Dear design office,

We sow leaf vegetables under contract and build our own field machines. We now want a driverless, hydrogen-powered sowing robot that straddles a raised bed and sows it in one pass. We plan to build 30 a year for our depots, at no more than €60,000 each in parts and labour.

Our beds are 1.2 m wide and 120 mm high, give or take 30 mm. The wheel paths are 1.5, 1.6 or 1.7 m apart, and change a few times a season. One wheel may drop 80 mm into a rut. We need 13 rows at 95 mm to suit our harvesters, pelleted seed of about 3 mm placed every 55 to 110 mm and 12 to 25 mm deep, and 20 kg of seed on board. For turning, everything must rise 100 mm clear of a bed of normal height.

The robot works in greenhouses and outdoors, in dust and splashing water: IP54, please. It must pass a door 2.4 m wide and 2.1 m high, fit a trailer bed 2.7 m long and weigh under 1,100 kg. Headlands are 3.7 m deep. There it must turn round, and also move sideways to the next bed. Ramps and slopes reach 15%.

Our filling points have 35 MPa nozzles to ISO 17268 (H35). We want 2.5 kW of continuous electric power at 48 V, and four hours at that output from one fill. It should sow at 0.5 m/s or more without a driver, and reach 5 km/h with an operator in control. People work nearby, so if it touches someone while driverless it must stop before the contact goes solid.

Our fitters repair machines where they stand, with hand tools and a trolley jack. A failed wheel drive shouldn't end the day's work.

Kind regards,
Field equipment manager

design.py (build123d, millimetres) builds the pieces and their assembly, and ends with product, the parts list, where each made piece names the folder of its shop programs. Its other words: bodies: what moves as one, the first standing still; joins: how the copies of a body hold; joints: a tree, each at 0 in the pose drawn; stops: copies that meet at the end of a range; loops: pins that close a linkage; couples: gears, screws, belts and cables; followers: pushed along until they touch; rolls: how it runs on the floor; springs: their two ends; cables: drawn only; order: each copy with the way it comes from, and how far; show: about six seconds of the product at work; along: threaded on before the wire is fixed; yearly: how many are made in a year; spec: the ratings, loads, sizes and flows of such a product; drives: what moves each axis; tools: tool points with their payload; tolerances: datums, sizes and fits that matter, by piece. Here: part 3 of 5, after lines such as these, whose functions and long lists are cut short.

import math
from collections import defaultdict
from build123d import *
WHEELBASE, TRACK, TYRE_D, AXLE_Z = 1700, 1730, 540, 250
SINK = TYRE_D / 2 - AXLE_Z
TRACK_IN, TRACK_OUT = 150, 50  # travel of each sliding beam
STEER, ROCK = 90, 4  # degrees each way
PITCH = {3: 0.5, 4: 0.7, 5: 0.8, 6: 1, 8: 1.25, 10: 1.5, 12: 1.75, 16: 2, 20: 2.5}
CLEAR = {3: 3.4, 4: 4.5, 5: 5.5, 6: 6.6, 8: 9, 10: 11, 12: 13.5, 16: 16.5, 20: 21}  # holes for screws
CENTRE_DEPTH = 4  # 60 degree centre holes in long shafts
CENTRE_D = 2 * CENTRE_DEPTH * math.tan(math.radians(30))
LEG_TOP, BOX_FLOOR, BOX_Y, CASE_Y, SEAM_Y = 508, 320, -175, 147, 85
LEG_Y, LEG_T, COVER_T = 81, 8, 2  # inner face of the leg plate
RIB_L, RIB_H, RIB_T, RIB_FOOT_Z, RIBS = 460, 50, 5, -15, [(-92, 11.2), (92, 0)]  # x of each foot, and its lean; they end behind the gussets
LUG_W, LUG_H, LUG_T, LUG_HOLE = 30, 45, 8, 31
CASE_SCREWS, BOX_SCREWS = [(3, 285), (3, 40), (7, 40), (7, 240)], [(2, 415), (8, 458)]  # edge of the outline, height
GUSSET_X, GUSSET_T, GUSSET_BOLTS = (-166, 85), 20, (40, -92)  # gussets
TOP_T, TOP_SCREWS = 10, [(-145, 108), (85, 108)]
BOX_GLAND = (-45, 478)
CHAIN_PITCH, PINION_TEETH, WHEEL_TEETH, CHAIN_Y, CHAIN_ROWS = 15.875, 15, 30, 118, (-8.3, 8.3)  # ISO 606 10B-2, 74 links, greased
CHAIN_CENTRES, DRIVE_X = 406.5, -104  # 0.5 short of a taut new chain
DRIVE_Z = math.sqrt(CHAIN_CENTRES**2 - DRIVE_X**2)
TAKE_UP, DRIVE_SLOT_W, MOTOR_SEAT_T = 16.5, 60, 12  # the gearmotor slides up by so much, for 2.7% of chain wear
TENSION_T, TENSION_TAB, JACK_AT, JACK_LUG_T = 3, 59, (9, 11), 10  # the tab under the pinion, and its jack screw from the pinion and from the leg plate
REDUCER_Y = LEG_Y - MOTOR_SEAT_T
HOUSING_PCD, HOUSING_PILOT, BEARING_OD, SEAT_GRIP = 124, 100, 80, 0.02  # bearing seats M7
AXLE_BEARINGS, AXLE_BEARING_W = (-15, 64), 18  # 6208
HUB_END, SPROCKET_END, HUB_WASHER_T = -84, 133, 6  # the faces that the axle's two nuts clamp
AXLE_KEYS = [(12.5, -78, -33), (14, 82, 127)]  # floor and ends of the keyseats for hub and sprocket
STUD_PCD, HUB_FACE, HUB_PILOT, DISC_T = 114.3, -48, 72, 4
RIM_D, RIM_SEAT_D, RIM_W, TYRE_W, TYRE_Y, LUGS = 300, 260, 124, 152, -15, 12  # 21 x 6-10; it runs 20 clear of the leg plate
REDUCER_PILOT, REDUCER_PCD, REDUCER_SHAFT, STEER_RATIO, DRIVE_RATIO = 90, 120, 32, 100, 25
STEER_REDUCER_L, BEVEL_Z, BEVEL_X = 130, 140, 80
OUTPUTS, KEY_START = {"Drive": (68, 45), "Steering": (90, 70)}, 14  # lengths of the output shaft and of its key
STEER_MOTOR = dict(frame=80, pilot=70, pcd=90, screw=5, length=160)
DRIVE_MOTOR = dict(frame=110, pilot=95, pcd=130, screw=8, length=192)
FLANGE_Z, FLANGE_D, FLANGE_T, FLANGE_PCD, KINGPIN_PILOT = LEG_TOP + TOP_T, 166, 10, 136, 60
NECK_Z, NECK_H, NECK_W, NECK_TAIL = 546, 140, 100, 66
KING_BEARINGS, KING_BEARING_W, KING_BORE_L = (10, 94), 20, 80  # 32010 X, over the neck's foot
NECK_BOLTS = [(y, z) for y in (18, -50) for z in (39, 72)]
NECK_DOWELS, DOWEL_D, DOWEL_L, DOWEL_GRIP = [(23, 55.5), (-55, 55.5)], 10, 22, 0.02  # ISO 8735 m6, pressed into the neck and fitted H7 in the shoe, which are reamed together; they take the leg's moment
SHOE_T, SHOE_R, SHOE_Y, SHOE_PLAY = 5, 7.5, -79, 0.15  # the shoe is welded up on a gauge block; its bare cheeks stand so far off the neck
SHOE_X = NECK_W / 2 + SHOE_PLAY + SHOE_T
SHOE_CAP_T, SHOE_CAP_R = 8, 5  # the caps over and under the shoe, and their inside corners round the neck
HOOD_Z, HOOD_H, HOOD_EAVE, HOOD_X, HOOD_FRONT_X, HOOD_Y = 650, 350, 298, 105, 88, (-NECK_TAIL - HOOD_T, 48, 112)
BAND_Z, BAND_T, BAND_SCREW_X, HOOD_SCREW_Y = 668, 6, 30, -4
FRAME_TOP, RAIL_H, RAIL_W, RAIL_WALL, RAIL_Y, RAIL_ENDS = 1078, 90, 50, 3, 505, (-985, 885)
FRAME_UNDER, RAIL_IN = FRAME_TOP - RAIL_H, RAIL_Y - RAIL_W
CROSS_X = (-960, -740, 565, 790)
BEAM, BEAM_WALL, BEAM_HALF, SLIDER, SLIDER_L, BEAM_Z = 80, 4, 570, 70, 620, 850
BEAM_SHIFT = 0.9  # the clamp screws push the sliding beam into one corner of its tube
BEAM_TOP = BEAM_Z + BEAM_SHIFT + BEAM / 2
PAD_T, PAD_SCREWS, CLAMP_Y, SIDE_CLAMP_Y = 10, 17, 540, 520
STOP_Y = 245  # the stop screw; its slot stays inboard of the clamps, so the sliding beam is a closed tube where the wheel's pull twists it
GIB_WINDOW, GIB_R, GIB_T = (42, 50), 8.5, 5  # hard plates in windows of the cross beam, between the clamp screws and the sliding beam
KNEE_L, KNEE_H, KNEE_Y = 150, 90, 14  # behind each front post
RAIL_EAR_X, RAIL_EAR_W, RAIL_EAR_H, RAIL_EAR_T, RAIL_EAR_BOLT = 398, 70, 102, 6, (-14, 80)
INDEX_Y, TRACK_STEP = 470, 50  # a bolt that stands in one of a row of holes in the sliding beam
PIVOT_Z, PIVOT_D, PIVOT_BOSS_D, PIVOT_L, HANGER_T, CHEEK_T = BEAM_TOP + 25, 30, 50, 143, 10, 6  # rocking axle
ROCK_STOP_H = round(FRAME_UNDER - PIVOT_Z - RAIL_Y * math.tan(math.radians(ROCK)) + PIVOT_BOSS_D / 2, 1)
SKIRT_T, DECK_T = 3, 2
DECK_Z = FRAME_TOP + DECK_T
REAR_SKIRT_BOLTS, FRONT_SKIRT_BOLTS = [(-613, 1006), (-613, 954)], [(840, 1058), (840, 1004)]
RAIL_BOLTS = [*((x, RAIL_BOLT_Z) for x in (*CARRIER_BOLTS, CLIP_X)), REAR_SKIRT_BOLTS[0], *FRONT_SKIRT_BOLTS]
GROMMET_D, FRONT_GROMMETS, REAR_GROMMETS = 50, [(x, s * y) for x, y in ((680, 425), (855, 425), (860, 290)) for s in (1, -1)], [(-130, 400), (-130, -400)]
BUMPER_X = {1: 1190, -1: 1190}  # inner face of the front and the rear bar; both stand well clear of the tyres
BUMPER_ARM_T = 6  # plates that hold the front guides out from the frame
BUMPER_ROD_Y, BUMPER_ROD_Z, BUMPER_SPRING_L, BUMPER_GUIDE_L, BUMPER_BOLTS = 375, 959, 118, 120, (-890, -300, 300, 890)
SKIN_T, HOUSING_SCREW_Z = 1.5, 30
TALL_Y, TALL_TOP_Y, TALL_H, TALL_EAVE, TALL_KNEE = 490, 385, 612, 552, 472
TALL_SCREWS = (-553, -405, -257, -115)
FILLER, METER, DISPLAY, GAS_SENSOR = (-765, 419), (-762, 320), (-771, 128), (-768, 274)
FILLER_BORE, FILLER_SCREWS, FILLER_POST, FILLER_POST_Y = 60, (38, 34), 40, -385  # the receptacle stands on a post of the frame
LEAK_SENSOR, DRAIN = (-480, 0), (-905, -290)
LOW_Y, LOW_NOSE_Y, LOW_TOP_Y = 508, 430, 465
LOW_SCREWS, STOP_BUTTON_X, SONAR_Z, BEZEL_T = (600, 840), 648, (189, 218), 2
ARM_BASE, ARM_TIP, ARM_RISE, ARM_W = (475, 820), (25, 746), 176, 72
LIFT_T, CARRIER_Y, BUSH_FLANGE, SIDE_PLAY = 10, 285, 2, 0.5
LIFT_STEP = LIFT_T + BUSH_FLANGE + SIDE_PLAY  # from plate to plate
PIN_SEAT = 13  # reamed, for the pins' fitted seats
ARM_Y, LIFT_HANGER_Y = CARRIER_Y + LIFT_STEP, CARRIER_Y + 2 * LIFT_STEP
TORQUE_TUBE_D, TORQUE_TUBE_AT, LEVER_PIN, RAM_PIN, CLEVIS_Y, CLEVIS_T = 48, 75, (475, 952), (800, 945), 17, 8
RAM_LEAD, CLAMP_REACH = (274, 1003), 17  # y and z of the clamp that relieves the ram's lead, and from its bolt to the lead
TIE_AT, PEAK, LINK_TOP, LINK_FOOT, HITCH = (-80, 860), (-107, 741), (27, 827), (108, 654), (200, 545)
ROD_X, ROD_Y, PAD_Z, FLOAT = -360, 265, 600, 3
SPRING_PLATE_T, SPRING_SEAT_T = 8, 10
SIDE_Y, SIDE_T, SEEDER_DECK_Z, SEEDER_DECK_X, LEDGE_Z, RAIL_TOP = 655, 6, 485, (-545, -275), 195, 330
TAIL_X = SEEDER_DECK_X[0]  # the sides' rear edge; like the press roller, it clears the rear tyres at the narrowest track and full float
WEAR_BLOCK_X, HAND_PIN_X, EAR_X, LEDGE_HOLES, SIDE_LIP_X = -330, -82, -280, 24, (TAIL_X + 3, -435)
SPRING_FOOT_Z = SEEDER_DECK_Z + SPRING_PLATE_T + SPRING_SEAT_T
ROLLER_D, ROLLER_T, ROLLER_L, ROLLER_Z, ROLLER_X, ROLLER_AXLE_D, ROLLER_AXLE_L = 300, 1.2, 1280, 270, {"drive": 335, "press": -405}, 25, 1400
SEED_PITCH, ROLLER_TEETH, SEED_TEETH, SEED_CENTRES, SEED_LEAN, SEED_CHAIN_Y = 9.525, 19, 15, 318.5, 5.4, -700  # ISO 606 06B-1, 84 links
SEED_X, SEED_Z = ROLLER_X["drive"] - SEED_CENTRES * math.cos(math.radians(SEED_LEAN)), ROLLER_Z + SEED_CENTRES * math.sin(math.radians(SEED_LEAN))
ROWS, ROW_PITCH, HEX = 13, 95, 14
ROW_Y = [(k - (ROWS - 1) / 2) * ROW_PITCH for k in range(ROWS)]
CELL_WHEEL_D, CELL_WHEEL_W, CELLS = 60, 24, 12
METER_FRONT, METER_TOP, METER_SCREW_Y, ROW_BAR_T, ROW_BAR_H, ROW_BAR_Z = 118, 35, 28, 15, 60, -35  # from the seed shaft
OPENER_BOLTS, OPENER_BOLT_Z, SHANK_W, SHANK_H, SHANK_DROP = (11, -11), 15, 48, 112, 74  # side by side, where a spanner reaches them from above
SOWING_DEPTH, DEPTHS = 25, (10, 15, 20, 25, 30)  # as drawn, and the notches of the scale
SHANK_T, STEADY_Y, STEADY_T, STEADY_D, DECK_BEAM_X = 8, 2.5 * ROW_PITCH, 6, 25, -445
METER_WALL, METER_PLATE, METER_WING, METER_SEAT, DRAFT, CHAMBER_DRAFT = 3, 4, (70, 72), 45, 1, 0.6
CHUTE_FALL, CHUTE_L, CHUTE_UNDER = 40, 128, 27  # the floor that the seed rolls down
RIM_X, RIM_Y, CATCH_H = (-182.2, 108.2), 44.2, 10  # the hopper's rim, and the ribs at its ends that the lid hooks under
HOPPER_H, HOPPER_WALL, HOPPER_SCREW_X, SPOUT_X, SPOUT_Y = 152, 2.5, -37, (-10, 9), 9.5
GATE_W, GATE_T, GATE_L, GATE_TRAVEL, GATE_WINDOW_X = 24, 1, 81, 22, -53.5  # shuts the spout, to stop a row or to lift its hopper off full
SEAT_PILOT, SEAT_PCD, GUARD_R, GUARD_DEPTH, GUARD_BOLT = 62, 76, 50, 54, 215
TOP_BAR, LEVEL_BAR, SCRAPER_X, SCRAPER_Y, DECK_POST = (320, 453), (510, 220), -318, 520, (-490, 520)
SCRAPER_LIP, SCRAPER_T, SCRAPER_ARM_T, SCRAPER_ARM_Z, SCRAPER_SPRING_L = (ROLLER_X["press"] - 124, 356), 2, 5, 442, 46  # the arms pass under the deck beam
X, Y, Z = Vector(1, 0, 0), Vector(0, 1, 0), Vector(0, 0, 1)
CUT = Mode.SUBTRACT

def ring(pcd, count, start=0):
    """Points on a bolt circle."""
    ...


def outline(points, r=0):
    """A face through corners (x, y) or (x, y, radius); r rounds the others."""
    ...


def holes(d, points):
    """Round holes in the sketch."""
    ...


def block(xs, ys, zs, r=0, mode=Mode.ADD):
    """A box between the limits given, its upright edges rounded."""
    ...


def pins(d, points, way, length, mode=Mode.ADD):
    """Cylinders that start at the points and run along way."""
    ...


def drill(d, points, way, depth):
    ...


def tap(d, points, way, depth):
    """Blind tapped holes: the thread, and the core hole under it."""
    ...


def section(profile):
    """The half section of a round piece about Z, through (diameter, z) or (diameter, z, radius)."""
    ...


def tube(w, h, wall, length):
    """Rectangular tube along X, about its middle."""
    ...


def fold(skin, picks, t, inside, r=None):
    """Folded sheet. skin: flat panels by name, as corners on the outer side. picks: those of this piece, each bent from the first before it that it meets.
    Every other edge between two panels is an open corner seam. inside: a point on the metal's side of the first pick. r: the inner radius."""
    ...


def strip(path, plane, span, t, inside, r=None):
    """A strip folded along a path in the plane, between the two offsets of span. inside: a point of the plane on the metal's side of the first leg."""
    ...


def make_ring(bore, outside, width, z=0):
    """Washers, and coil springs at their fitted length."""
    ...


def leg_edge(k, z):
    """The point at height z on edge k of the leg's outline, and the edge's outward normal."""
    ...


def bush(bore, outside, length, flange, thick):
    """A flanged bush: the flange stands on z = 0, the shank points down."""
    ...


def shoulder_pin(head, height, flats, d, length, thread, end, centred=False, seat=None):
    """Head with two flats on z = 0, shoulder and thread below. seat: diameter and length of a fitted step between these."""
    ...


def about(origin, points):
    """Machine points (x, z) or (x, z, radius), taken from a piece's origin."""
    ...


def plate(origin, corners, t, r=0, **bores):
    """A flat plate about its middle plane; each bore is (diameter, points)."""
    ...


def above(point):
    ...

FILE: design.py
def make_lift_carrier():
    corners = [(70, 955, 12), (-31, 955, 5), (-31, 926, 5), (-101, 926, 20), (-148, 876, 30), (-148, 820, 30), (-130, 782, 20), (-138, 716, 20), (-60, 706, 20), (70, 706, 25)]
    return plate(ARM_TIP, corners, LIFT_T, pins=(PIN_SEAT, [ARM_TIP, above(ARM_TIP), PEAK]), link=(CLEAR[16], [LINK_TOP]))


def make_carrier_tie():
    return make_ring(TORQUE_TUBE_D - 6, TORQUE_TUBE_D, 2 * CARRIER_Y - LIFT_T, LIFT_T / 2 - CARRIER_Y)


def make_tool_bracket():
    corners = [(-437, 635, 4), (-437, PAD_Z + 8, 4), (-322, PAD_Z + 8, 10), (-239, 659, 25), (39, 659, 30), (180, 497, 24), (243, 538, 24), (130, 680, 25), (-22, 700, 25),
               (-62, 778, 35), (-132, 784, 35), (-184, 698, 20), (-251, 696, 25), (-335, 635, 20)]
    return plate(PEAK, corners, LIFT_T, bushes=(24, [PEAK, HITCH]), link=(CLEAR[16], [LINK_FOOT]))


def make_spring_pad():
    """Its origin is the spring rod; +y runs under the tool bracket."""
    with BuildPart() as part:
        with BuildSketch():
            add(outline([(-34, -32, 12), (34, -32, 12), (34, ARM_Y + 5 - ROD_Y), (-34, ARM_Y + 5 - ROD_Y)]))
            SlotOverall(26, 18, mode=CUT)
        extrude(amount=8)
    return part.part


def make_lift_pin():
    """Its shoulder bears on the bare plate, and a fitted seat takes the shear. The nut gets 70 N m."""
    return shoulder_pin(32, 8, 27, 19.9, LIFT_STEP + SIDE_PLAY, 12, 43, seat=(PIN_SEAT - 0.04, LIFT_T - 1))


def make_lift_bush():
    return bush(20, 24.06, LIFT_T, 36, BUSH_FLANGE)


def make_link_spacer():
    return make_ring(16.5, 25, LIFT_STEP)


def make_tilt_link():
    """Two rod ends M16 on a left- and right-hand screw with lock nuts; it lies along +x."""
    length = math.dist(LINK_TOP, LINK_FOOT)
    with BuildPart() as part:
        for x, way in ((0, X), (length, -X)):
            pins(46, [(x, 0, -7.5)], Z, 15)
            pins(24, [(x, 0, -10.5)], Z, 21)
            pins(21, [Vector(x, 0, 0) + way * 18], way, 52)
        pins(16, [(60, 0, 0)], X, length - 120)
        for x, width in ((70, 8), (length / 2 - 8, 16), (length - 78, 8)):
            with BuildSketch(Plane.YZ.offset(x)):
                RegularPolygon(12, 6, major_radius=False)
            extrude(amount=width)
        drill(16.1, [(0, 0, -11), (length, 0, -11)], Z, 22)
    return part.part


def make_spring_rod():
    """z = 0 bears on the spring's seat; the thick part ends the seeder's float. M16 at both ends."""
    stop = PAD_Z - SPRING_FOOT_Z - round((HITCH[0] - ROD_X + 15) * math.sin(math.radians(FLOAT)))
    with BuildPart() as part:
        revolve(section([(0, -43), (13, -43), (16, -41.5), (16, 0), (31, 0), (32, 0.5), (32, stop - 1), (30, stop), (16, stop), (16, 168.5), (13, 170), (CENTRE_D, 170), (0, 170 - CENTRE_DEPTH)]), Axis.Z)
    return part.part


def make_spring_plate():
    return make_ring(CLEAR[16], 150, SPRING_PLATE_T)


def make_spring_seat():
    return make_ring(CLEAR[16], 60, SPRING_SEAT_T)


def make_float_spring():
    """3.8 N/mm: at full float the pair gives 400 N, which leaves 480 N on the drive roller."""
    return make_ring(42, 50, PAD_Z - SPRING_FOOT_Z)


# ---------------------------------------------------------------- seeder
def seats():
    """Centres of the three shafts."""
    return [(x, ROLLER_Z) for x in ROLLER_X.values()] + [(SEED_X, SEED_Z)]


def make_seeder_side():
    """Its origin is the seed shaft. The rollers' axles come up through the slots."""
    top, origin = SEEDER_DECK_Z - 3, (SEED_X, SEED_Z)
    corners = [(TAIL_X, LEDGE_Z + 5, 5), (TAIL_X, top), (-290, top), (-262, 455, 10), (-210, 335, 10), (-60, 335, 10), (-35, 352, 10), (75, 350, 10), (110, RAIL_TOP, 10), (400, RAIL_TOP, 30), (535, 250, 10), (535, LEDGE_Z, 5), (-400, LEDGE_Z, 5)]
    with BuildPart() as part:
        with BuildSketch(Plane.XZ):
            add(outline(about(origin, corners)))
            holes(SEAT_PILOT, about(origin, seats()))
            holes(6, [(x + i, z + j) for x, z in about(origin, seats()) for i, j in ring(SEAT_PCD, 3, 90)])
            holes(26, about(origin, [(-413, 444)]))
            with Locations(*about(origin, [(x, ROLLER_Z - 50) for x in ROLLER_X.values()])):
                Rectangle(28, 100, mode=CUT)
        extrude(amount=SIDE_T / 2, both=True)
    return part.part


def make_side_ledge():
    with BuildPart() as part:
        with BuildSketch(Plane.XZ):
            add(outline([(-370, 0), (290, 0), (270, 42, 8), (-370, 42, 8)]))
            holes(CLEAR[10], [(WEAR_BLOCK_X, LEDGE_HOLES), (HAND_PIN_X, LEDGE_HOLES)])
        extrude(amount=3, both=True)
    return part.part


def make_side_lip():
    """The ledge's run behind the press roller's slot."""
    x0, x1 = SIDE_LIP_X
    return plate((0, 0), [(x0, 0), (x1, 0), (x1, 25, 5), (x0, 25, 5)], 6)


def make_lashing_ear():
    return plate((0, 0), [(-36, 0), (36, 0), (24, 138, 22), (-24, 138, 22)], 6)


def make_wear_block():
    with BuildPart() as part:
        block((-40, 40), (-15, 15), (-30, 0))
        drill(CLEAR[10], [(0, 0, 0)], -Z, 30)
    return part.part


def make_seeder_deck():
    """Its origin is the middle of its top."""
    x0, x1 = SEEDER_DECK_X
    h, mid = (x1 - x0) / 2, (x0 + x1) / 2
    with BuildPart() as part:
        add(strip([(-h, -30), (-h, 0), (h, 0), (h, -30)], Plane.XZ, (-SIDE_Y, SIDE_Y), 3, (0, -10)))
        drill(CLEAR[16], [(ROD_X - mid, s * ROD_Y, 0) for s in (1, -1)], -Z, 3)
        drill(CLEAR[10], [(SCRAPER_X - mid, s * SCRAPER_Y, 0) for s in (1, -1)], -Z, 3)
    return part.part


def make_deck_beam():
    """Under the deck, it carries the float springs' push to the sides"""
    return make_levelling_bar()


def make_deck_post():
    """An open socket."""
    with BuildPart() as part:
        add(Pos(33, 0, 0) * tube(40, 40, 3, 66))
    return part.part


def make_corner_post():
    return tube(40, 40, 3, 265)


def make_hole_strip():
    return plate((0, 0), [(0, -100), (36, -100, 6), (36, 100, 6), (0, 100)], 6, row=(10.5, [(20, 28 * k) for k in range(-3, 4)]))


def make_roller_scraper():
    """Behind the press roller, where the shell rises: its lip stands against the motion, 1 off the shell, and the soil falls clear. Its origin is the lip."""
    top = SCRAPER_ARM_Z - SCRAPER_ARM_T - SCRAPER_LIP[1]
    with BuildPart() as part:
        add(strip([(-SCRAPER_T, 0), (-SCRAPER_T, top), (30, top)], Plane.XZ, (-ROLLER_L / 2, ROLLER_L / 2), SCRAPER_T, (10, 10)))
    return part.part


def make_scraper_arm():
    """A spring holds its front end against the deck; a stone tips it about the deck beam. Its origin is the sprung bolt, at the deck's underside."""
    drop = SCRAPER_ARM_Z - SEEDER_DECK_Z + 3
    with BuildPart() as part:
        add(strip([(34, 0), (-32, 0), (drop - 32, drop), (SCRAPER_LIP[0] + 6 - SCRAPER_X, drop)], Plane.XZ, (-20, 20), SCRAPER_ARM_T, (0, -10)))
        drill(CLEAR[10], [(0, 0, 0)], -Z, SCRAPER_ARM_T)
    return part.part


def make_drive_scraper():
    """On the levelling bar, where the drive roller's shell goes down; its lip stands 1 off it. Its origin is the middle of the bar's top"""
    with BuildPart() as part:
        add(strip([(6, 0), (-13, 0), (-24.3, 20)], Plane.XZ, (-ROLLER_L / 2, ROLLER_L / 2), SCRAPER_T, (0, 10)))
    return part.part


def make_scraper_spring():
    return make_ring(14, 20, SCRAPER_SPRING_L)


def make_upright():
    with BuildPart() as part:
        add(strip([(-38, 34), (-38, 0), (38, 0), (38, 34)], Plane.XY, (0, 156), 3, (0, 10)))
    return part.part


def make_top_bar():
    with BuildPart() as part:
        add(tube(50, 50, 3, 2 * SIDE_Y))
        drill(6, [(0, 0, -25)], Z, 3)  # vent for welding
    return part.part


def make_levelling_bar():
    with BuildPart() as part:
        add(tube(30, 40, 2, 2 * SIDE_Y))
        drill(6, [(0, 0, -20)], Z, 2)  # vent for welding
    return part.part


def make_levelling_tine():
    with BuildPart() as part:
        block((-4, 4), (-20, 20), (-85, 0))
    return part.part


def make_hitch_lug():
    x, z = TOP_BAR
    return plate(HITCH, [(x - 25, z - 18), (x - 25, z + 25), (x + 18, z + 25), (HITCH[0] + 5, HITCH[1] + 36, 22), (HITCH[0] - 36, HITCH[1] - 8, 22)], LIFT_T, pin=(PIN_SEAT, [HITCH]))


def make_row_bar():
    with BuildPart() as part:
        block((0, ROW_BAR_T), (-SIDE_Y, SIDE_Y), (-ROW_BAR_H / 2, ROW_BAR_H / 2))
        drill(8, [(0, y + k, OPENER_BOLT_Z) for y in ROW_Y for k in OPENER_BOLTS], X, ROW_BAR_T)
        drill(5, [(0, y + s * METER_SCREW_Y, 0) for y in ROW_Y for s in (1, -1)], X, ROW_BAR_T)
    return part.part


def make_shaft_steady():
    """Reaches back from the row bar, and keeps the long seed shaft from sagging in the meters. Its origin is the shaft."""
    corners = [(METER_FRONT, ROW_BAR_Z - 25), (METER_FRONT, ROW_BAR_Z + 25), (10, 24, 20), (-24, 24, 20), (-24, -24, 20)]
    return plate((0, 0), corners, STEADY_T, shaft=(STEADY_D + 0.5, [(0, 0)]))


def make_steady_bush():
    """Turns with the shaft. z = 0 faces the steady; its thick end is kept by the next meter."""
    end = ROW_PITCH / 2 - STEADY_T / 2 - CELL_WHEEL_W / 2 - METER_WALL - 2
    with BuildPart() as part:
        revolve(section([(0, -10), (STEADY_D - 1, -10), (STEADY_D, -9.5), (STEADY_D, 0), (30, 0), (30, end - 0.5), (29, end), (0, end)]), Axis.Z)
        with BuildSketch():
            RegularPolygon((HEX + 0.2) / 2, 6, major_radius=False, rotation=30)
        extrude(amount=end, both=True, mode=CUT)
    return part.part


def make_roller_shell():
    with BuildPart() as part:
        revolve(section([(ROLLER_D - 2 * ROLLER_T, -ROLLER_L / 2), (ROLLER_D, -ROLLER_L / 2), (ROLLER_D, ROLLER_L / 2), (ROLLER_D - 2 * ROLLER_T, ROLLER_L / 2)]), Axis.Z)
    return part.part


def make_roller_end():
    return make_ring(ROLLER_AXLE_D + 0.2, ROLLER_D - 2 * ROLLER_T - 0.2, 2, -1)


def make_roller_axle():
    return make_ring(ROLLER_AXLE_D - 6, ROLLER_AXLE_D - 0.02, ROLLER_AXLE_L, -ROLLER_AXLE_L / 2)


def make_axle_plug():
    """Its ribs stand 0.4 proud, and are drawn as pressed in"""
    with BuildPart() as part:
        revolve(section([(0, -12), (ROLLER_AXLE_D - 7, -12), (ROLLER_AXLE_D - 5.92, -11), (ROLLER_AXLE_D - 5.92, 0), (ROLLER_AXLE_D - 0.5, 0), (ROLLER_AXLE_D - 0.5, 3, 2), (0, 3)]), Axis.Z)
    return part.part


def make_bearing_seat():
    """For a 6205; z = 0 lies on the side plate."""
    with BuildPart() as part:
        revolve(section([(44, -10), (SEAT_PILOT - 2.3, -10), (SEAT_PILOT - 0.3, -9), (SEAT_PILOT - 0.3, 0), (92, 0), (92, 7), (90, 8), (53, 8), (52 - SEAT_GRIP, 7.5), (52 - SEAT_GRIP, -7), (44, -7)]), Axis.Z)
        drill(CLEAR[6], [(*p, 0) for p in ring(SEAT_PCD, 3)], Z, 8)
    return part.part


def make_axle_collar():
    with BuildPart() as part:
        revolve(section([(ROLLER_AXLE_D + 0.03, 0), (32, 0), (32, 2), (42, 2), (42, 17), (40, 18), (ROLLER_AXLE_D + 0.03, 18)]), Axis.Z)
        drill(8, [(21, 0, 10)], -X, 12)
    return part.part


def make_hex_sleeve():
    """Carries the seed shaft in a 6205."""
    with BuildPart() as part:
        revolve(section([(0, -15), (24, -15), (25.01, -14.5), (25.01, 0), (32, 0), (32, 13), (30, 14), (0, 14)]), Axis.Z)
        with BuildSketch():
            RegularPolygon((HEX + 0.1) / 2, 6, major_radius=False, rotation=30)
        extrude(amount=15, both=True, mode=CUT)
        drill(6, [(16, 0, 7)], -X, 10)
    return part.part


def make_seed_shaft():
    with BuildPart() as part:
        with BuildSketch():
            RegularPolygon(HEX / 2, 6, major_radius=False)
        extrude(amount=696, both=True)
    return part.part


def make_cell_wheel():
    r, h = CELL_WHEEL_D / 2, CELL_WHEEL_W / 2
    with BuildPart() as part:
        revolve(section([(HEX, 2 - h), (HEX + 4, -h), (2 * r - 1, -h), (2 * r, 0.5 - h), (2 * r, h - 0.5), (2 * r - 1, h), (HEX + 4, h), (HEX, h - 2)]), Axis.Z)
        with BuildSketch():
            RegularPolygon((HEX + 0.2) / 2, 6, major_radius=False, rotation=30)
        extrude(amount=h, both=True, mode=CUT)
        for x, y in ring(CELL_WHEEL_D, CELLS):
            drill(4, [(x, y, 0)], Vector(-x, -y, 0), 2.5)
    return part.part


def chute_floor(along, under=0):
    """A point (x, z) so far down the chute, and so far under its floor."""
    a, n = math.radians(CHUTE_FALL), CHUTE_UNDER + under
    return along * math.cos(a) - n * math.sin(a), -along * math.sin(a) - n * math.cos(a)


def meter_chamber():
    """The room for the cell wheel and the brush. Beside the wheel's rim it stays under 1 wide, so no seed of 1.3 or more passes."""
    r, w, top, lean = CELL_WHEEL_D / 2 + 0.6, CELL_WHEEL_W / 2 + 0.2, METER_TOP, math.tan(math.radians(CHAMBER_DRAFT))
    x, z = r * math.cos(math.radians(CHAMBER_DRAFT)), -r * math.sin(math.radians(CHAMBER_DRAFT))
    rise = lambda x0, z0, z1: (x0 + (z1 - z0) * lean, z1)
    with BuildPart() as part:
        with BuildSketch(Plane.XZ):
            with BuildLine():
                ThreePointArc((-x, z), (0, -r), (x, z))
                Polyline((x, z), rise(x, z, 20), (r + 8.7, 20), rise(r + 8.7, 20, top), (-rise(x, z, top)[0], top), (-x, z))
            make_face()
        extrude(amount=2 * w, both=True)
        wide = rise(w, -r - 1, top)[0]
        extrude(Plane.YZ * outline([(-w, -r - 1), (w, -r - 1), (wide, top), (-wide, top)]), 2 * r, both=True, mode=Mode.INTERSECT)
    return part.part


def meter_chute():
    """The room in front of the wheel, drafted toward the front, where the row bar and the meter's cover close it."""
    r, t, (x, z), lean = CELL_WHEEL_D / 2 + 0.8 + METER_WALL, METER_WALL, METER_WING, math.tan(math.radians(DRAFT))
    end, half = chute_floor(200), 11
    corners = [chute_floor(5), end, (end[0], z - t + 1), (x + t / 2, z - t, 2), (r + 8.7, 28, 3), (r + 8.7, 17.3, 3), (r, 16.7, 2), (r, -12, 30), (r - 8.8, -22.2), (-10, -22.8)]
    with BuildPart() as part:
        extrude(Plane.XZ * outline(corners), 2 * half, both=True)
        wide = half + (end[0] + 20) * lean
        extrude(outline([(-20, -half), (end[0], -wide), (end[0], wide), (-20, half)]), -end[1], both=True, mode=Mode.INTERSECT)
    return part.part


def hopper_screw_hole():
    """For a heat-set insert M4."""
    return Solid.make_cylinder(2.5, 15, Plane((HOPPER_SCREW_X, 0, METER_TOP), z_dir=-Z))


def make_meter_body():
    """Its origin is the seed shaft. The wheel drops in from above; seed falls from its underside and rolls down the chute."""
    r, f, t, top, z = CELL_WHEEL_D / 2 + 0.8 + METER_WALL, METER_FRONT, METER_WALL, METER_TOP, ROW_BAR_Z
    case = outline([(-r, top + 2), (-r, -23, 30), (*chute_floor(18, t), 2), (*chute_floor(CHUTE_L, t), 1), (f + 2, z - 22), (f + 2, METER_WING[1]),
                    (*METER_WING, 5), (METER_SEAT, top + 2)])
    flange = outline([(f - METER_PLATE, z + 19, 1.5), (f + 2, z + 19), (f + 2, z - 19), (f - METER_PLATE, z - 19, 1.5)])
    with BuildPart() as part:
        for face, half in ((case, CELL_WHEEL_W / 2 + 0.7 + t), (flange, METER_SCREW_Y + 8)):
            for way in (Y, -Y):
                extrude(Plane.XZ * face, half, dir=way, taper=DRAFT)
        add(Pos(HOPPER_SCREW_X, 0, 0) * revolve(section([(0, top), (9.6, top), (9.6, top - 18), (0, top - 23)]), Axis.Z, mode=Mode.PRIVATE))
        block((-50, METER_SEAT), (-20, 20), (top, top + 5), mode=CUT)
        split(bisect_by=Plane.YZ.offset(f), keep=Keep.BOTTOM)
        add([meter_chamber(), meter_chute()], mode=CUT)
        drill(18, [(0, -20, 0)], Y, 40)
        drill(CLEAR[5], [(f, s * METER_SCREW_Y, z) for s in (1, -1)], -X, METER_PLATE)
        add(hopper_screw_hole(), mode=CUT)
    return part.part


def make_meter_cover():
    """Bonded over the chute's front, above the row bar"""
    half = CELL_WHEEL_W / 2 + 0.7 + METER_WALL
    with BuildPart() as part:
        block((0, 2), (-half, half), (ROW_BAR_Z + ROW_BAR_H / 2 + 0.2, METER_WING[1]))
    return part.part


def make_seed_brush():
    """It wipes spare seed off the wheel; it lies in a pocket under the hopper's floor."""
    r, w = CELL_WHEEL_D / 2 + 0.6, CELL_WHEEL_W / 2 + 0.6
    with BuildPart() as part:
        extrude(Plane.XZ * outline([(r + 8.6, 20), (r + 8.6, METER_TOP), (24, METER_TOP), (24, 31), (16, 26), (23, 20)]), w, both=True)
    return part.part


def hopper_loft(wall):
    """The hopper's outside with the step round its waist, or with a wall its inside; z = 0 stands on the meter."""
    rows = [(0, -48, 44, 22), (27, -132, 46, 36), (58, -146, 62, 37), (61, -147.5, 65, 39), (HOPPER_H - 14, -182, 108, 44), (HOPPER_H, *RIM_X, RIM_Y)]
    if wall:
        rows = [(wall, -47, 42, 20), (27 + 0.8 * wall, -132 + 1.2 * wall, 46 - wall / 2, 36 - wall), *((z, a + wall, b - wall, w - wall) for z, a, b, w in rows[2:])]
    return Solid.make_loft([(Plane.XY.offset(z) * outline([(a, -w), (b, -w), (b, w), (a, w)], 9 - wall)).outer_wire() for z, a, b, w in rows], ruled=True)


def at_rim_ends(*rows):
    """A tapered block at each end of the rim, through rows of (z, from, to, half width); from and to count outward from the rim."""
    return [Solid.make_loft([Wire.make_polygon([(x + s * u, k * w, z) for u, k in ((a, -1), (b, -1), (b, 1), (a, 1))]) for z, a, b, w in rows], ruled=True) for x, s in zip(RIM_X, (-1, 1))]


def spout(wall=0):
    """The spout's bore, or with a wall its outside."""
    (x0, x1), y = SPOUT_X, SPOUT_Y + wall
    return outline([(x0 - wall, -y), (x1 + wall, -y), (x1 + wall, y), (x0 - wall, y)], 1.5 + wall)


def gate_window():
    """The rooms that the mould's core and cavity form; where they meet, the gate passes through the sloping floor."""
    w, top = GATE_W + 0.4, HOPPER_WALL + GATE_T + 0.2
    return [Solid.make_box(10, w, 5, Plane((GATE_WINDOW_X, -w / 2, HOPPER_WALL))), Solid.make_box(10, w, top, Plane((GATE_WINDOW_X - 10, -w / 2, 0)))]


def make_hopper():
    with BuildPart() as part:
        add([hopper_loft(0), *at_rim_ends((HOPPER_H, -1, 1.5, 12), (HOPPER_H - CATCH_H, -1, 1.3, 11.8))])
        extrude(Plane.XZ * outline([(85, 100), (87.6, 100), (106, 133), (106, 136)]), 16, both=True)  # the thumb pad under the front catch
        add([hopper_loft(HOPPER_WALL), *gate_window()], mode=CUT)
        extrude(spout(HOPPER_WALL), -3)
        extrude(Plane.XY.offset(-3) * spout(), 3 + HOPPER_WALL, mode=CUT)
        drill(CLEAR[4], [(HOPPER_SCREW_X, 0, 0)], Z, HOPPER_WALL)
    return part.part


def make_seed_gate():
    """Drawn open; z = 0 lies on the hopper's floor. The hopper's bolt stands in its slot, and clamps it."""
    front = SPOUT_X[0] - 1
    with BuildPart() as part:
        add(strip([(front, GATE_T), (front - GATE_L, GATE_T), (front - GATE_L, -12)], Plane.XZ, (-GATE_W / 2, GATE_W / 2), GATE_T, (front - 10, 0)))
        with BuildSketch():
            with Locations((HOPPER_SCREW_X - GATE_TRAVEL / 2, 0)):
                SlotOverall(GATE_TRAVEL + 4, 4.3)
        extrude(amount=GATE_T, mode=CUT)
    return part.part


def make_hopper_bolt():
    """A long spacer bolt: it stands out of the seed, and is turned with the fingers"""
    with BuildPart() as part:
        with BuildSketch():
            RegularPolygon(3.5, 6, major_radius=False, rotation=30)
        extrude(amount=120)
        pins(4, [(0, 0, 0)], -Z, 10)
    return part.part

def lid_windows():
    """The room over each barb, through which the mould forms it."""
    return at_rim_ends((HOPPER_WALL, -0.3, 1.85, 8.05), (0, -0.2, 1.8, 8), (-CATCH_H - 0.3, 0.2, 1.6, 7.8))


def make_hopper_lid():
    """z = 0 lies on the hopper's rim. A skirt locates it, and a hook at each end snaps 0.7 under the rib there."""
    (x0, x1), catch = RIM_X, -CATCH_H - 0.3
    with BuildPart() as part:
        block((x0 - 5, x1 + 5), (-RIM_Y - 1.3, RIM_Y + 1.3), (0, HOPPER_WALL), 10)
        for back, mode in ((HOPPER_WALL + 0.3, Mode.ADD), (HOPPER_WALL + 1.9, CUT)):
            block((x0 + back, x1 - back), (back - RIM_Y, RIM_Y - back), (-3, 0), 9 - back, mode)
        add(at_rim_ends((0, 1.8, 3.3, 8), (catch, 1.6, 3.1, 7.8)) + at_rim_ends((catch, 0.6, 3.1, 7.8), (catch - 5, 2, 3, 7.7)))
        add(lid_windows(), mode=CUT)
    return part.part


def make_opener_boot():
    """A vee that opens the furrow; its origin is the point of the vee, at its top."""
    half = math.radians(16)
    skin = {s: [(0, 0, 0), (-105 * math.cos(half), s * 105 * math.sin(half), 0), (-105 * math.cos(half), s * 105 * math.sin(half), -70), (-60 * math.cos(half), s * 60 * math.sin(half), -96), (0, 0, -96)] for s in (1, -1)}
    with BuildPart() as part:
        add(fold(skin, [1, -1], 2, (-50, 0, -20)))
    return part.part


def make_opener_shank():
    """Its foot stands on the boot at z = 0. The slots set the depth, which the notches show against the top of the row bar."""
    travel = [depth - SOWING_DEPTH for depth in DEPTHS]
    with BuildPart() as part:
        add(strip([(SHANK_T, SHANK_H), (SHANK_T, 0), (SHANK_T - 45, 0)], Plane.XZ, (-SHANK_W / 2, SHANK_W / 2), SHANK_T, (0, 50), 15))
        with BuildSketch(Plane.YZ):
            with Locations(*((y, SHANK_DROP + OPENER_BOLT_Z + (travel[0] + travel[-1]) / 2) for y in OPENER_BOLTS)):
                SlotCenterToCenter(travel[-1] - travel[0], CLEAR[8], rotation=90)
            with Locations(*((-SHANK_W / 2, SHANK_DROP + ROW_BAR_H / 2 + k) for k in travel)):
                Rectangle(1.6, 1.6, rotation=45)
        extrude(amount=SHANK_T, mode=CUT)
    return part.part


def make_guard_rim():
    """Its origin is the drive roller's axis; it runs along -x to past the seed shaft."""
    r, x = GUARD_R, -SEED_CENTRES - GUARD_R
    with BuildPart() as part:
        with BuildSketch():
            add(outline([(x, -r), (r, -r, r), (r, r, r), (x, r)]))
            add(outline([(x - 1, SKIN_T - r), (r - SKIN_T, SKIN_T - r, r - SKIN_T), (r - SKIN_T, r - SKIN_T, r - SKIN_T), (x - 1, r - SKIN_T)]), mode=CUT)
        extrude(amount=GUARD_DEPTH - SKIN_T)
    return part.part


def make_guard_face():
    r, x, z = GUARD_R, -SEED_CENTRES - GUARD_R - 2 * SKIN_T, GUARD_DEPTH
    with BuildPart() as part:
        add(strip([(x, 0), (x, z), (0, z)], Plane.XZ, (-r, r), SKIN_T, (0, 0)))
        pins(2 * r, [(0, 0, z)], -Z, SKIN_T)
        drill(CLEAR[8], [(-GUARD_BOLT, 0, z)], -Z, SKIN_T)
    return part.part


def make_guard_post():
    with BuildPart() as part:
        pins(20, [(0, 0, 0)], Z, GUARD_DEPTH - SKIN_T)
        tap(8, [(0, 0, GUARD_DEPTH - SKIN_T)], -Z, 14)
    return part.part


def make_hand_pin():
    """A tommy screw with a collar, bolted to the ledge. It sets nothing here"""
    with BuildPart() as part:
        pins(10, [(0, 0, -20)], Z, 20)
        pins(24, [(0, 0, 0)], Z, 6)
        pins(16, [(0, 0, 0)], Z, 146)
        pins(12, [(-125, 0, 138)], X, 145)
        pins(8, [(-40, 0, 138)], Z, 36)
    return part.part


# ---------------------------------------------------------------- where each copy lies, and the order of assembly
# Every screw that has no lock nut goes in with medium thread locker. The meters' screws bear on plastic, and get 0.8 N m.
PLACES, BODIES, JOINS, GROUPS = defaultdict(list), defaultdict(list, frame=[]), [], []
JOINTS, COUPLES, LOOPS, STOPS, FOLLOWERS, SPRINGS, DRIVES, WHEELS = [], [], [], [], [], [], [], []


class Stage:
    """A sub-assembly. Points and directions are given from its origin, and sx, sy turn or mirror them onto the machine."""

    def __init__(self, name, body="frame", origin=(0, 0, 0), sx=1, sy=1):
        self.name, self.body, self.origin, self.sx, self.sy, self.steps = name, body, Vector(origin), sx, sy, []

    def part(self, name, body=None):
        return Stage(f"{self.name} {name}", body or self.body, self.origin, self.sx, self.sy)

    def way(self, v):
        v = Vector(v)
        return Vector(self.sx * v.X, self.sy * v.Y, v.Z)

    def point(self, p):
        return self.origin + self.way(p) + Z * SINK

    def put(self, piece, *points, z=Z, x=None, way=None, travel=60, path=None, body=None, together=False, in_place=None, **joins):
        """Copies of a piece with its axes along z and x. They come in by the moves of path, from way, or else along z. joins: weld=copy, press=copy and so on."""
        z, names = Vector(z).normalized(), []
        x = x or (X - z * z.X if abs(z.X) < 0.9 else Y)
        for p in points:
            PLACES[piece].append(Location(Plane(self.point(p), self.way(x), self.way(z))))
            names.append(f"{piece}-{len(PLACES[piece])}")
        BODIES[body or self.body] += names
        for kind, others in joins.items():
            JOINS.extend([name, other, kind] for name in names for other in ([others] if isinstance(others, str) else others))
        if together:
            self.steps[-1]["put"] += names
        elif path:
            self.steps.append({"put": list(names), "path": [self.way(move) for move in path]})
        elif in_place:
            self.steps.append({"put": list(names), "in_place": in_place})
        else:
            self.step(names, way or z, travel)
        return names[0] if len(names) == 1 else names

    def step(self, names, way, travel):
        self.steps.append({"put": list(names), **({"from": self.way(way).normalized(), "travel": travel} if self.steps else {})})

    def fit(self, other, way, travel):
        """Brings in a sub-assembly."""
        GROUPS.append({"group": other.name, "steps": other.steps})
        self.step(["@" + other.name], way, travel)

    def screws(self, piece, points, z):
        """Screws whose heads bear at the points, and look along z."""
        return self.put(piece, *points, z=z, travel=float(piece.rpartition("x")[2]) + 5)

    def bearing(self, kind, point, z, inner_body, outer_body, seat, way=None, travel=60):
        self.put(f"{kind} outer", point, z=z, way=way, travel=travel, body=outer_body, press=seat)
        return self.put(f"{kind} inner", point, z=z, body=inner_body, together=True)

    def joint(self, name, kind, on, moves, at, axis, **words):
        JOINTS.append({"name": name, "type": kind, "on": on, "moves": moves, "at": self.point(at), "axis": axis, **words})


def gearmotor(stage, kind, flange, z, x, seat, back, plug, motor, output_body):
    """A reducer with its key and servo motor. seat: the motor's flange; back: toward its encoder."""
    unit, rotor_body = stage.part(f"{kind.lower()} gearmotor"), f"{stage.name} {kind.lower()} rotor"
    unit.put(f"{kind} reducer", flange, z=z, x=x)
    output = unit.put(f"{kind} reducer output", flange, z=z, x=x, body=output_body, together=True)
    sun = unit.put(f"{kind} reducer input", seat, z=-back, body=rotor_body, together=True)
    key = OUTPUTS[kind][1]
    unit.put(f"Key {key}", flange + z * (KEY_START + key / 2) + x * 11, z=z, x=x, way=x, travel=15, body=output_body, press=output)
    case = unit.put(f"{kind} motor", seat, z=-back, x=plug, way=back)
    rotor = unit.put(f"{kind} motor rotor", seat, z=-back, body=rotor_body, together=True)
    unit.screws(f"Cap screw M{motor['screw']}x20", [seat + back * 10 + plug * i + back.cross(plug) * j for i, j in ring(motor["pcd"], 4, 45)], back)
    unit.joint(rotor_body, "hinge", stage.body, rotor_body, seat, stage.way(back))
    return unit, [case, rotor], [sun, output]


def wheel_module(name, sx, sy):
    """One corner: leg with its chain drive and wheel, and the steering head."""
    leg_body, wheel, pinion, slider = (f"{name} {b}" for b in ("leg", "wheel", "pinion", "beam"))
    leg = Stage(name, leg_body, (sx * WHEELBASE / 2, sy * TRACK / 2, AXLE_Z), sx, sy)
    hand, case_y, drive = "" if sx == sy else " mirrored", LEG_Y + LEG_T, Vector(DRIVE_X, REDUCER_Y, DRIVE_Z)
    on_y = lambda points, y: [(px, y, pz) for px, pz in points]

    plate_copy = leg.put("Leg plate", (0, LEG_Y + LEG_T / 2, 0))
    leg.put("Gusset", *((x, LEG_Y, LEG_TOP) for x in GUSSET_X), x=Y, way=-Y, weld=plate_copy)
    for screws, y, way in ((CASE_SCREWS, case_y, Y), (BOX_SCREWS, LEG_Y, -Y)):
        for point, out in (leg_edge(*s) for s in screws):
            leg.put("Cover lug", point - out * (COVER_T + LUG_T / 2) + Y * y, z=way, x=out.cross(Y), weld=plate_copy)
    for x, lean in RIBS:
        leg.put("Leg rib", (x, case_y, RIB_FOOT_Z), z=Y, x=Z.rotate(Axis.Y, -lean), weld=plate_copy)
    jack = Vector(DRIVE_X + JACK_AT[0], case_y + JACK_AT[1], DRIVE_Z - TENSION_TAB)
    lug = jack - Z * (JACK_LUG_T + 4)
    leg.put("Jack lug", lug, x=Y, way=Y, weld=plate_copy)
    leg.put("Case gasket", (0, LEG_Y + LEG_T / 2, 0), in_place="wound", glue=plate_copy)

    hub = leg.part("axle")
    housing = hub.put("Axle housing", (0, 0, 0), z=Y)
    first = hub.bearing("Axle bearing", (0, AXLE_BEARINGS[0], 0), Y, wheel, leg_body, housing, -Y)
    hub.put("Axle seal", (0, AXLE_BEARINGS[0] - 10, 0), z=Y, way=-Y, press=housing)
    axle = hub.put("Axle", (0, 0, 0), z=Y, way=-Y, travel=180, body=wheel, press=first)
    hub.put("Bearing spacer", (0, AXLE_BEARINGS[0] + AXLE_BEARING_W, 0), z=Y, travel=140, body=wheel)
    JOINS.append([hub.bearing("Axle bearing", (0, AXLE_BEARINGS[1], 0), Y, wheel, leg_body, housing, travel=80), axle, "press"])
    for floor, a, b in AXLE_KEYS:
        hub.put(f"Key {b - a}", (floor, (a + b) / 2, 0), z=Y, way=X, travel=12, body=wheel, press=axle)
    hub.put("Wheel hub", (0, 0, 0), z=Y, way=-Y, travel=90, body=wheel)
    hub.put("Hub washer", (0, HUB_END, 0), z=-Y, body=wheel)
    hub.put("Lock nut M20", (0, HUB_END - HUB_WASHER_T, 0), z=-Y, body=wheel)
    leg.fit(hub, -Y, 80)
    leg.screws("Bolt M10x20", on_y(ring(HOUSING_PCD, 6), case_y), Y)

    unit, motor, gears = gearmotor(leg, "Drive", drive, Y, X, drive + Vector(BEVEL_X, -BEVEL_Z, 0), X, -Y, DRIVE_MOTOR, pinion)
    unit.put("Motor seat", drive, z=Y, travel=80)
    leg.fit(unit, -Y, 330)
    leg.put("Tension plate", (DRIVE_X, case_y, DRIVE_Z), z=Y, x=-Z)
    leg.screws("Bolt M8x35", on_y([(DRIVE_X + i, DRIVE_Z + j) for i, j in ring(REDUCER_PCD, 4, 45)], case_y + TENSION_T), Y)
    leg.put("Thin nut M8", lug, z=-Z, travel=15)
    leg.screws("Bolt M8x35", [jack - Z * 35], -Z)
    small = leg.put("Drive sprocket", (DRIVE_X, CHAIN_Y, DRIVE_Z), z=Y, travel=70, body=pinion)
    leg.put("Set screw M8x10", (DRIVE_X + 29, CHAIN_Y - 20, DRIVE_Z), z=X, travel=70, body=pinion)
    large = leg.put("Wheel sprocket", (0, CHAIN_Y, 0), z=Y, travel=75, body=wheel)
    leg.put("Axle nut", (0, SPROCKET_END, 0), z=Y, body=wheel)
    chain = leg.put("Drive chain", (0, CHAIN_Y, 0), z=Y, x=(DRIVE_X, 0, DRIVE_Z), in_place="wound")

    box = leg.part("motor box")
    hood = box.put("Motor hood" + hand, (0, 0, 0))
    box.put("Motor pan" + hand, (0, 0, 0), way=-Y - Z, weld=hood)
    box.put("Gland", (BOX_GLAND[0], BOX_Y, BOX_GLAND[1]), z=-Y)
    box.put("Gland nut", (BOX_GLAND[0], BOX_Y + COVER_T, BOX_GLAND[1]), z=Y, travel=15)
    leg.fit(box, -Y, 270)
    case = leg.part("chain case")
    cover = case.put("Chain cover" + hand, (0, 0, 0))
    case.put("Shaft cap", *on_y([(0, 0), (DRIVE_X, DRIVE_Z + TAKE_UP)], CASE_Y), z=Y, weld=cover)
    case.put("Clinch nut", *((x, y, LEG_TOP - COVER_T) for x, y in TOP_SCREWS), z=-Z, travel=10, press=cover)
    leg.fit(case, Y, 80)
    for screws, y in ((CASE_SCREWS, case_y + LUG_HOLE), (BOX_SCREWS, LEG_Y - LUG_HOLE)):
        for point, out in (leg_edge(*s) for s in screws):
            leg.screws("Bolt M8x12", [point + Y * y], out)
    leg.put("Top plate", (0, 0, LEG_TOP + TOP_T / 2), z=Y, way=Z)
    leg.screws("Bolt M10x25", [(x, y, FLANGE_Z) for x in GUSSET_X for y in GUSSET_BOLTS], Z)
    leg.screws("Bolt M6x16", [(x, y, FLANGE_Z) for x, y in TOP_SCREWS], Z)
    kingpin = leg.put("Kingpin", (0, 0, FLANGE_Z), x=Y)
    leg.screws("Bolt M10x20", [(x, y, FLANGE_Z + FLANGE_T) for x, y in ring(FLANGE_PCD, 6, 30)], Z)

    leg.body = slider
    head, across_x = leg.part("neck"), X * sx * sy  # pieces that are symmetric fore and aft are only turned round
    neck = head.put("Steering neck", (0, 0, NECK_Z), x=across_x)
    cones = [head.bearing("Kingpin bearing", (0, 0, NECK_Z + KING_BEARINGS[0]), Z, leg_body, slider, neck, -Z),
             head.bearing("Kingpin bearing", (0, 0, NECK_Z + KING_BEARINGS[1] + KING_BEARING_W), -Z, leg_body, slider, neck, Z)]
    JOINS.extend([cone, kingpin, "press"] for cone in cones)
    head.put("Kingpin seal", (0, 0, NECK_Z), way=-Z, press=neck)
    leg.fit(head, Z, 150)
    leg.put("Kingpin nut", (0, 0, NECK_Z + KING_BEARINGS[1] + KING_BEARING_W), body=leg_body)
    top = Vector(0, 0, NECK_Z + NECK_H)
    unit, steer_motor, steer_gears = gearmotor(leg, "Steering", top, -Z, Y, top + Z * STEER_REDUCER_L, Z, -X, STEER_MOTOR, leg_body)
    leg.fit(unit, Z, 110)
    leg.put("Cap screw M8x20", *(top + Vector(x, y, 10) for x, y in ring(REDUCER_PCD, 4, 45)), travel=310)
    leg.put("Hood band", (0, 0, BAND_Z), x=across_x, way=Y, travel=90)
    leg.screws("Cap screw M6x12", [(s * BAND_SCREW_X, NECK_W / 2 + BAND_T, BAND_Z - 8) for s in (1, -1)], Y)

    tyre_side = leg.part("tyre and rim", wheel)
    tyre_side.put("Rim", (0, TYRE_Y, 0), z=Y)
    tyre = tyre_side.put("Tyre", (0, TYRE_Y, 0), z=Y * sy, together=True)
    leg.fit(tyre_side, -Y, 200)
    leg.put("Bolt M12x20", *on_y(ring(STUD_PCD, 5), HUB_FACE - DISC_T), z=-Y, travel=25, body=wheel)

    beam = leg.part("sliding beam")
    tube_copy = beam.put("Sliding beam", (0, SHOE_Y, BEAM_Z - AXLE_Z), z=-X, x=Y)
    shoe = beam.put("Beam shoe", (0, 0, BEAM_Z - AXLE_Z), x=across_x, way=Y, weld=tube_copy)
    for s in (1, -1):
        beam.put("Shoe cap", (0, 0, BEAM_Z - AXLE_Z + s * (SLIDER + SHOE_CAP_T) / 2), x=across_x, way=s * Z, weld=[tube_copy, shoe])
    leg.fit(beam, -Y, 130)
    for s in (1, -1):
        leg.put("Dowel", *((s * SHOE_X, y, NECK_Z + z) for y, z in NECK_DOWELS), z=s * X, travel=30, press=neck)
        leg.screws("Bolt M10x16", [(s * SHOE_X, y, NECK_Z + z) for y, z in NECK_BOLTS], s * X)
    lid = leg.part("steering cover")
    lid.put("Steering hood cap", (0, 0, HOOD_Z), x=across_x)
    lid.put("Steering hood", (0, 0, HOOD_Z), x=across_x, way=Y - Z, weld=f"Steering hood cap-{len(PLACES['Steering hood cap'])}")
    leg.fit(lid, Z, 360)
    for s in (1, -1):
        leg.screws("Button screw M6x10", [(s * HOOD_X, HOOD_SCREW_Y, BAND_Z)], s * X)
    leg.screws("Button screw M6x10", [(0, HOOD_Y[0], BAND_Z)], -Y)

    leg.joint(f"{name} steering", "hinge", slider, leg_body, (0, 0, NECK_Z), Z, range=[-STEER, STEER])
    leg.joint(wheel, "hinge", leg_body, wheel, (0, 0, 0), Y)
    leg.joint(pinion, "hinge", leg_body, pinion, drive, Y)
    COUPLES.extend([{"follows": pinion, "drive": wheel, "between": [small, large], "belt": chain},
                    {"follows": f"{name} drive rotor", "drive": pinion, "ratio": DRIVE_RATIO, "between": gears, "unit": True},
                    {"follows": f"{name} steering rotor", "drive": f"{name} steering", "ratio": STEER_RATIO, "between": steer_gears, "unit": True}])
    # Motor torque x ratio x efficiency: 2.39 x 100 x 0.9 and 6.0 x 25 x 2 x 0.92; the peaks are the drives' current limits.
    DRIVES.extend([{"joint": f"{name} steering", "by": steer_motor, "rated": 215, "peak": 430, "speed": 180, "brake": True},
                   {"joint": wheel, "by": motor, "rated": 276, "peak": 550, "speed": 360, "brake": True}])
    WHEELS.append([wheel, tyre])
    return leg, tube_copy


def cross_beam(name, s, body):
    """The outer tube of an axle with its screw pads; s: 1 at the front."""
    beam = Stage(f"{name} axle", body, (s * (WHEELBASE / 2 - BEAM_SHIFT), 0, BEAM_Z + BEAM_SHIFT), s, s)
    tube_copy = beam.put("Cross beam", (0, 0, 0), x=Y)
    for k in (1, -1):
        beam.put("Clamp pad", (0, k * CLAMP_Y, BEAM / 2), x=Y, weld=tube_copy)
        beam.put("Stop pad", (-BEAM / 2, k * STOP_Y, 0), z=-X, weld=tube_copy)
        beam.put("Index pad", (-(BEAM + PAD_T) / 2, k * SIDE_CLAMP_Y, 0), z=-k * X, x=k * Y, way=-X, weld=tube_copy)
    return beam, tube_copy


def hang_modules(machine, name, s, body):
    """Pushes an axle's two wheel modules into its tube, and clamps them.
    To change the track, the wheel is jacked clear under the cross beam; with clamps and index bolt slack, the bare, greased slide then takes about 400 N, pushed at the beam's height."""
    for side, sy in (("left", 1), ("right", -1)):
        module, tube_copy = wheel_module(f"{name} {side}", s, sy)
        pads = Stage(name, body, (s * (WHEELBASE / 2 - BEAM_SHIFT), 0, BEAM_Z + BEAM_SHIFT), s, sy)
        pads.steps, face = machine.steps, SLIDER / 2 - BEAM_SHIFT
        gibs = [pads.put("Gib", out * face + Y * y, z=out, x=Y, path=[-out * 10, Y * 90]) for out, y in ((-X, SIDE_CLAMP_Y), (Z, CLAMP_Y))]
        machine.fit(module, sy * Y, SLIDER_L)
        stop = pads.screws("Bolt M10x20", [(-BEAM / 2 - PAD_T, STOP_Y, 0)], -X)
        pads.put("Thin nut M10", *((k * PAD_SCREWS, CLAMP_Y, BEAM / 2 + PAD_T) for k in (1, -1)), travel=15)
        pads.put("Thin nut M10", *((-BEAM / 2 - PAD_T, SIDE_CLAMP_Y, k * PAD_SCREWS) for k in (1, -1)), z=-X, travel=15)
        reach = face + GIB_T + 20
        pads.screws("Bolt M10x20", [(k * PAD_SCREWS, CLAMP_Y, reach) for k in (1, -1)], Z)
        pads.screws("Bolt M10x20", [(-reach, SIDE_CLAMP_Y, k * PAD_SCREWS) for k in (1, -1)], -X)
        track, index, seat = f"{name} {side} track", f"{name} {side} index", (-BEAM / 2 - PAD_T, INDEX_Y, -BEAM_SHIFT)
        pads.put("Bolt M10x20", seat, z=-X, travel=25, body=index)
        pads.joint(index, "screw", body, index, seat, pads.way(-X), pitch=PITCH[10], range=[0, 14 * 360], comes_out=True)
        module.joint(track, "slide", body, f"{name} {side} beam", (0, -400, BEAM_Z - AXLE_Z), sy * Y, range=[-TRACK_IN, TRACK_OUT], holds_by=[gibs[1], tube_copy], after={index: 4 * 360})
        STOPS.extend({"joint": track, "at": end, "between": [tube_copy, stop]} for end in (-TRACK_IN, TRACK_OUT))


def welded_frame(m):
    mid = FRAME_TOP - RAIL_H / 2
    rails = [m.put("Side rail", (0, RAIL_Y - RAIL_W / 2, mid))]
    cross = [m.put("Pivot member" if x < 0 else "Cross member", (x, 0, mid), x=Y, way=-Y, weld=rails[0]) for x in CROSS_X]
    rails.append(m.put("Side rail", (0, RAIL_W / 2 - RAIL_Y, mid), way=-Y, weld=cross))
    posts, stops, guides = [], [], {}
    for s, rail in zip((1, -1), rails):
        y = s * (RAIL_Y - RAIL_W / 2)
        posts.append(m.put("Beam post", (WHEELBASE / 2, y, (FRAME_UNDER + BEAM_TOP) / 2), z=-s * Y, x=Z, way=-Z, weld=rail))
        m.put("Post knee", *(((WHEELBASE - SLIDER) / 2, y + k * KNEE_Y, FRAME_UNDER) for k in (1, -1)), way=-X - Z, weld=[rail, posts[-1]])
        m.put("Rail cap", (RAIL_ENDS[1], y, mid), z=X, weld=rail)
        m.put("Rail ear", (RAIL_EAR_X, y, FRAME_TOP), weld=rail)
        stops.append(m.put("Rock stop", (-WHEELBASE / 2, y, FRAME_UNDER - ROCK_STOP_H / 2), z=Y, x=Z, way=-Z, weld=rail))
        m.put("Rail sleeve", *((x, s * RAIL_IN, z) for x, z in RAIL_BOLTS), z=s * Y, weld=rail)
        m.put("Skirt tab", (REAR_SKIRT_BOLTS[1][0], s * (RAIL_Y - 7.5), REAR_SKIRT_BOLTS[1][1]), way=-Z, weld=rail)
        m.put("Lift hanger", (ARM_BASE[0], s * LIFT_HANGER_Y, ARM_BASE[1]), way=-X - Z, weld=cross[2])
        m.put("Ram lug", (RAM_PIN[0], s * CLEVIS_Y, RAM_PIN[1]), way=-Z, weld=cross[3])
        roots = [cross[0]] * 2 if s < 0 else [m.put("Bumper arm", *((CROSS_X[3] - RAIL_W / 2, k * BUMPER_ROD_Y + j * (20 + BUMPER_ARM_T / 2), FRAME_UNDER) for j in (1, -1)), way=-Z, weld=cross[3]) for k in (1, -1)]
        guides[s] = [m.put("Bumper guide", (s * (BUMPER_X[s] - BUMPER_SPRING_L), k * BUMPER_ROD_Y, BUMPER_ROD_Z), z=s * X, x=s * Y, way=-Z, weld=root) for k, root in zip((1, -1), roots)]
    for k, s in ((0, 1), (1, -1)):
        m.put("Pivot hanger", (CROSS_X[k] + s * (RAIL_W + HANGER_T) / 2, 0, PIVOT_Z), x=Y, way=-Z, travel=100, weld=cross[k])
    root = Vector(CROSS_X[3] + RAIL_W / 2, *RAM_LEAD)
    m.put("Cover lug", root - Y * LUG_T / 2, z=X, x=Z, weld=cross[3])
    m.put("Cable clamp", root + X * LUG_HOLE, z=Y, x=Z, travel=20)
    m.screws("Bolt M8x12", [root + X * LUG_HOLE + Y * 2], Y)
    beam, tube_copy = cross_beam("front", 1, "frame")
    m.fit(beam, -Z, 60)
    JOINS.extend([tube_copy, post, "weld"] for post in posts)
    decks = [m.put("Rear deck", (0, 0, FRAME_TOP), weld=rails + cross[1:2]), m.put("Front deck", (0, 0, FRAME_TOP), weld=rails + cross[2:])]
    m.put("Filler post", (FILLER[0], FILLER_POST_Y, DECK_Z), z=Y, x=Z, way=Z, weld=decks[0])
    for s in (1, -1):
        for deck_copy, xs, y in zip(decks, (TALL_SCREWS, LOW_SCREWS), (TALL_Y, LOW_Y)):
            m.put("Clinch nut", *((x, s * (y - SKIN_T - DECK_T), FRAME_TOP + HOUSING_SCREW_Z) for x in xs), z=-s * Y, travel=10, press=deck_copy)
    for deck_copy, points in zip(decks, (REAR_GROMMETS, FRONT_GROMMETS)):
        m.put("Grommet", *((*p, FRAME_TOP) for p in points), travel=20, snap=deck_copy)
    m.put("Drain grommet", (*DRAIN, FRAME_TOP), travel=20, snap=decks[0])
    return stops, guides
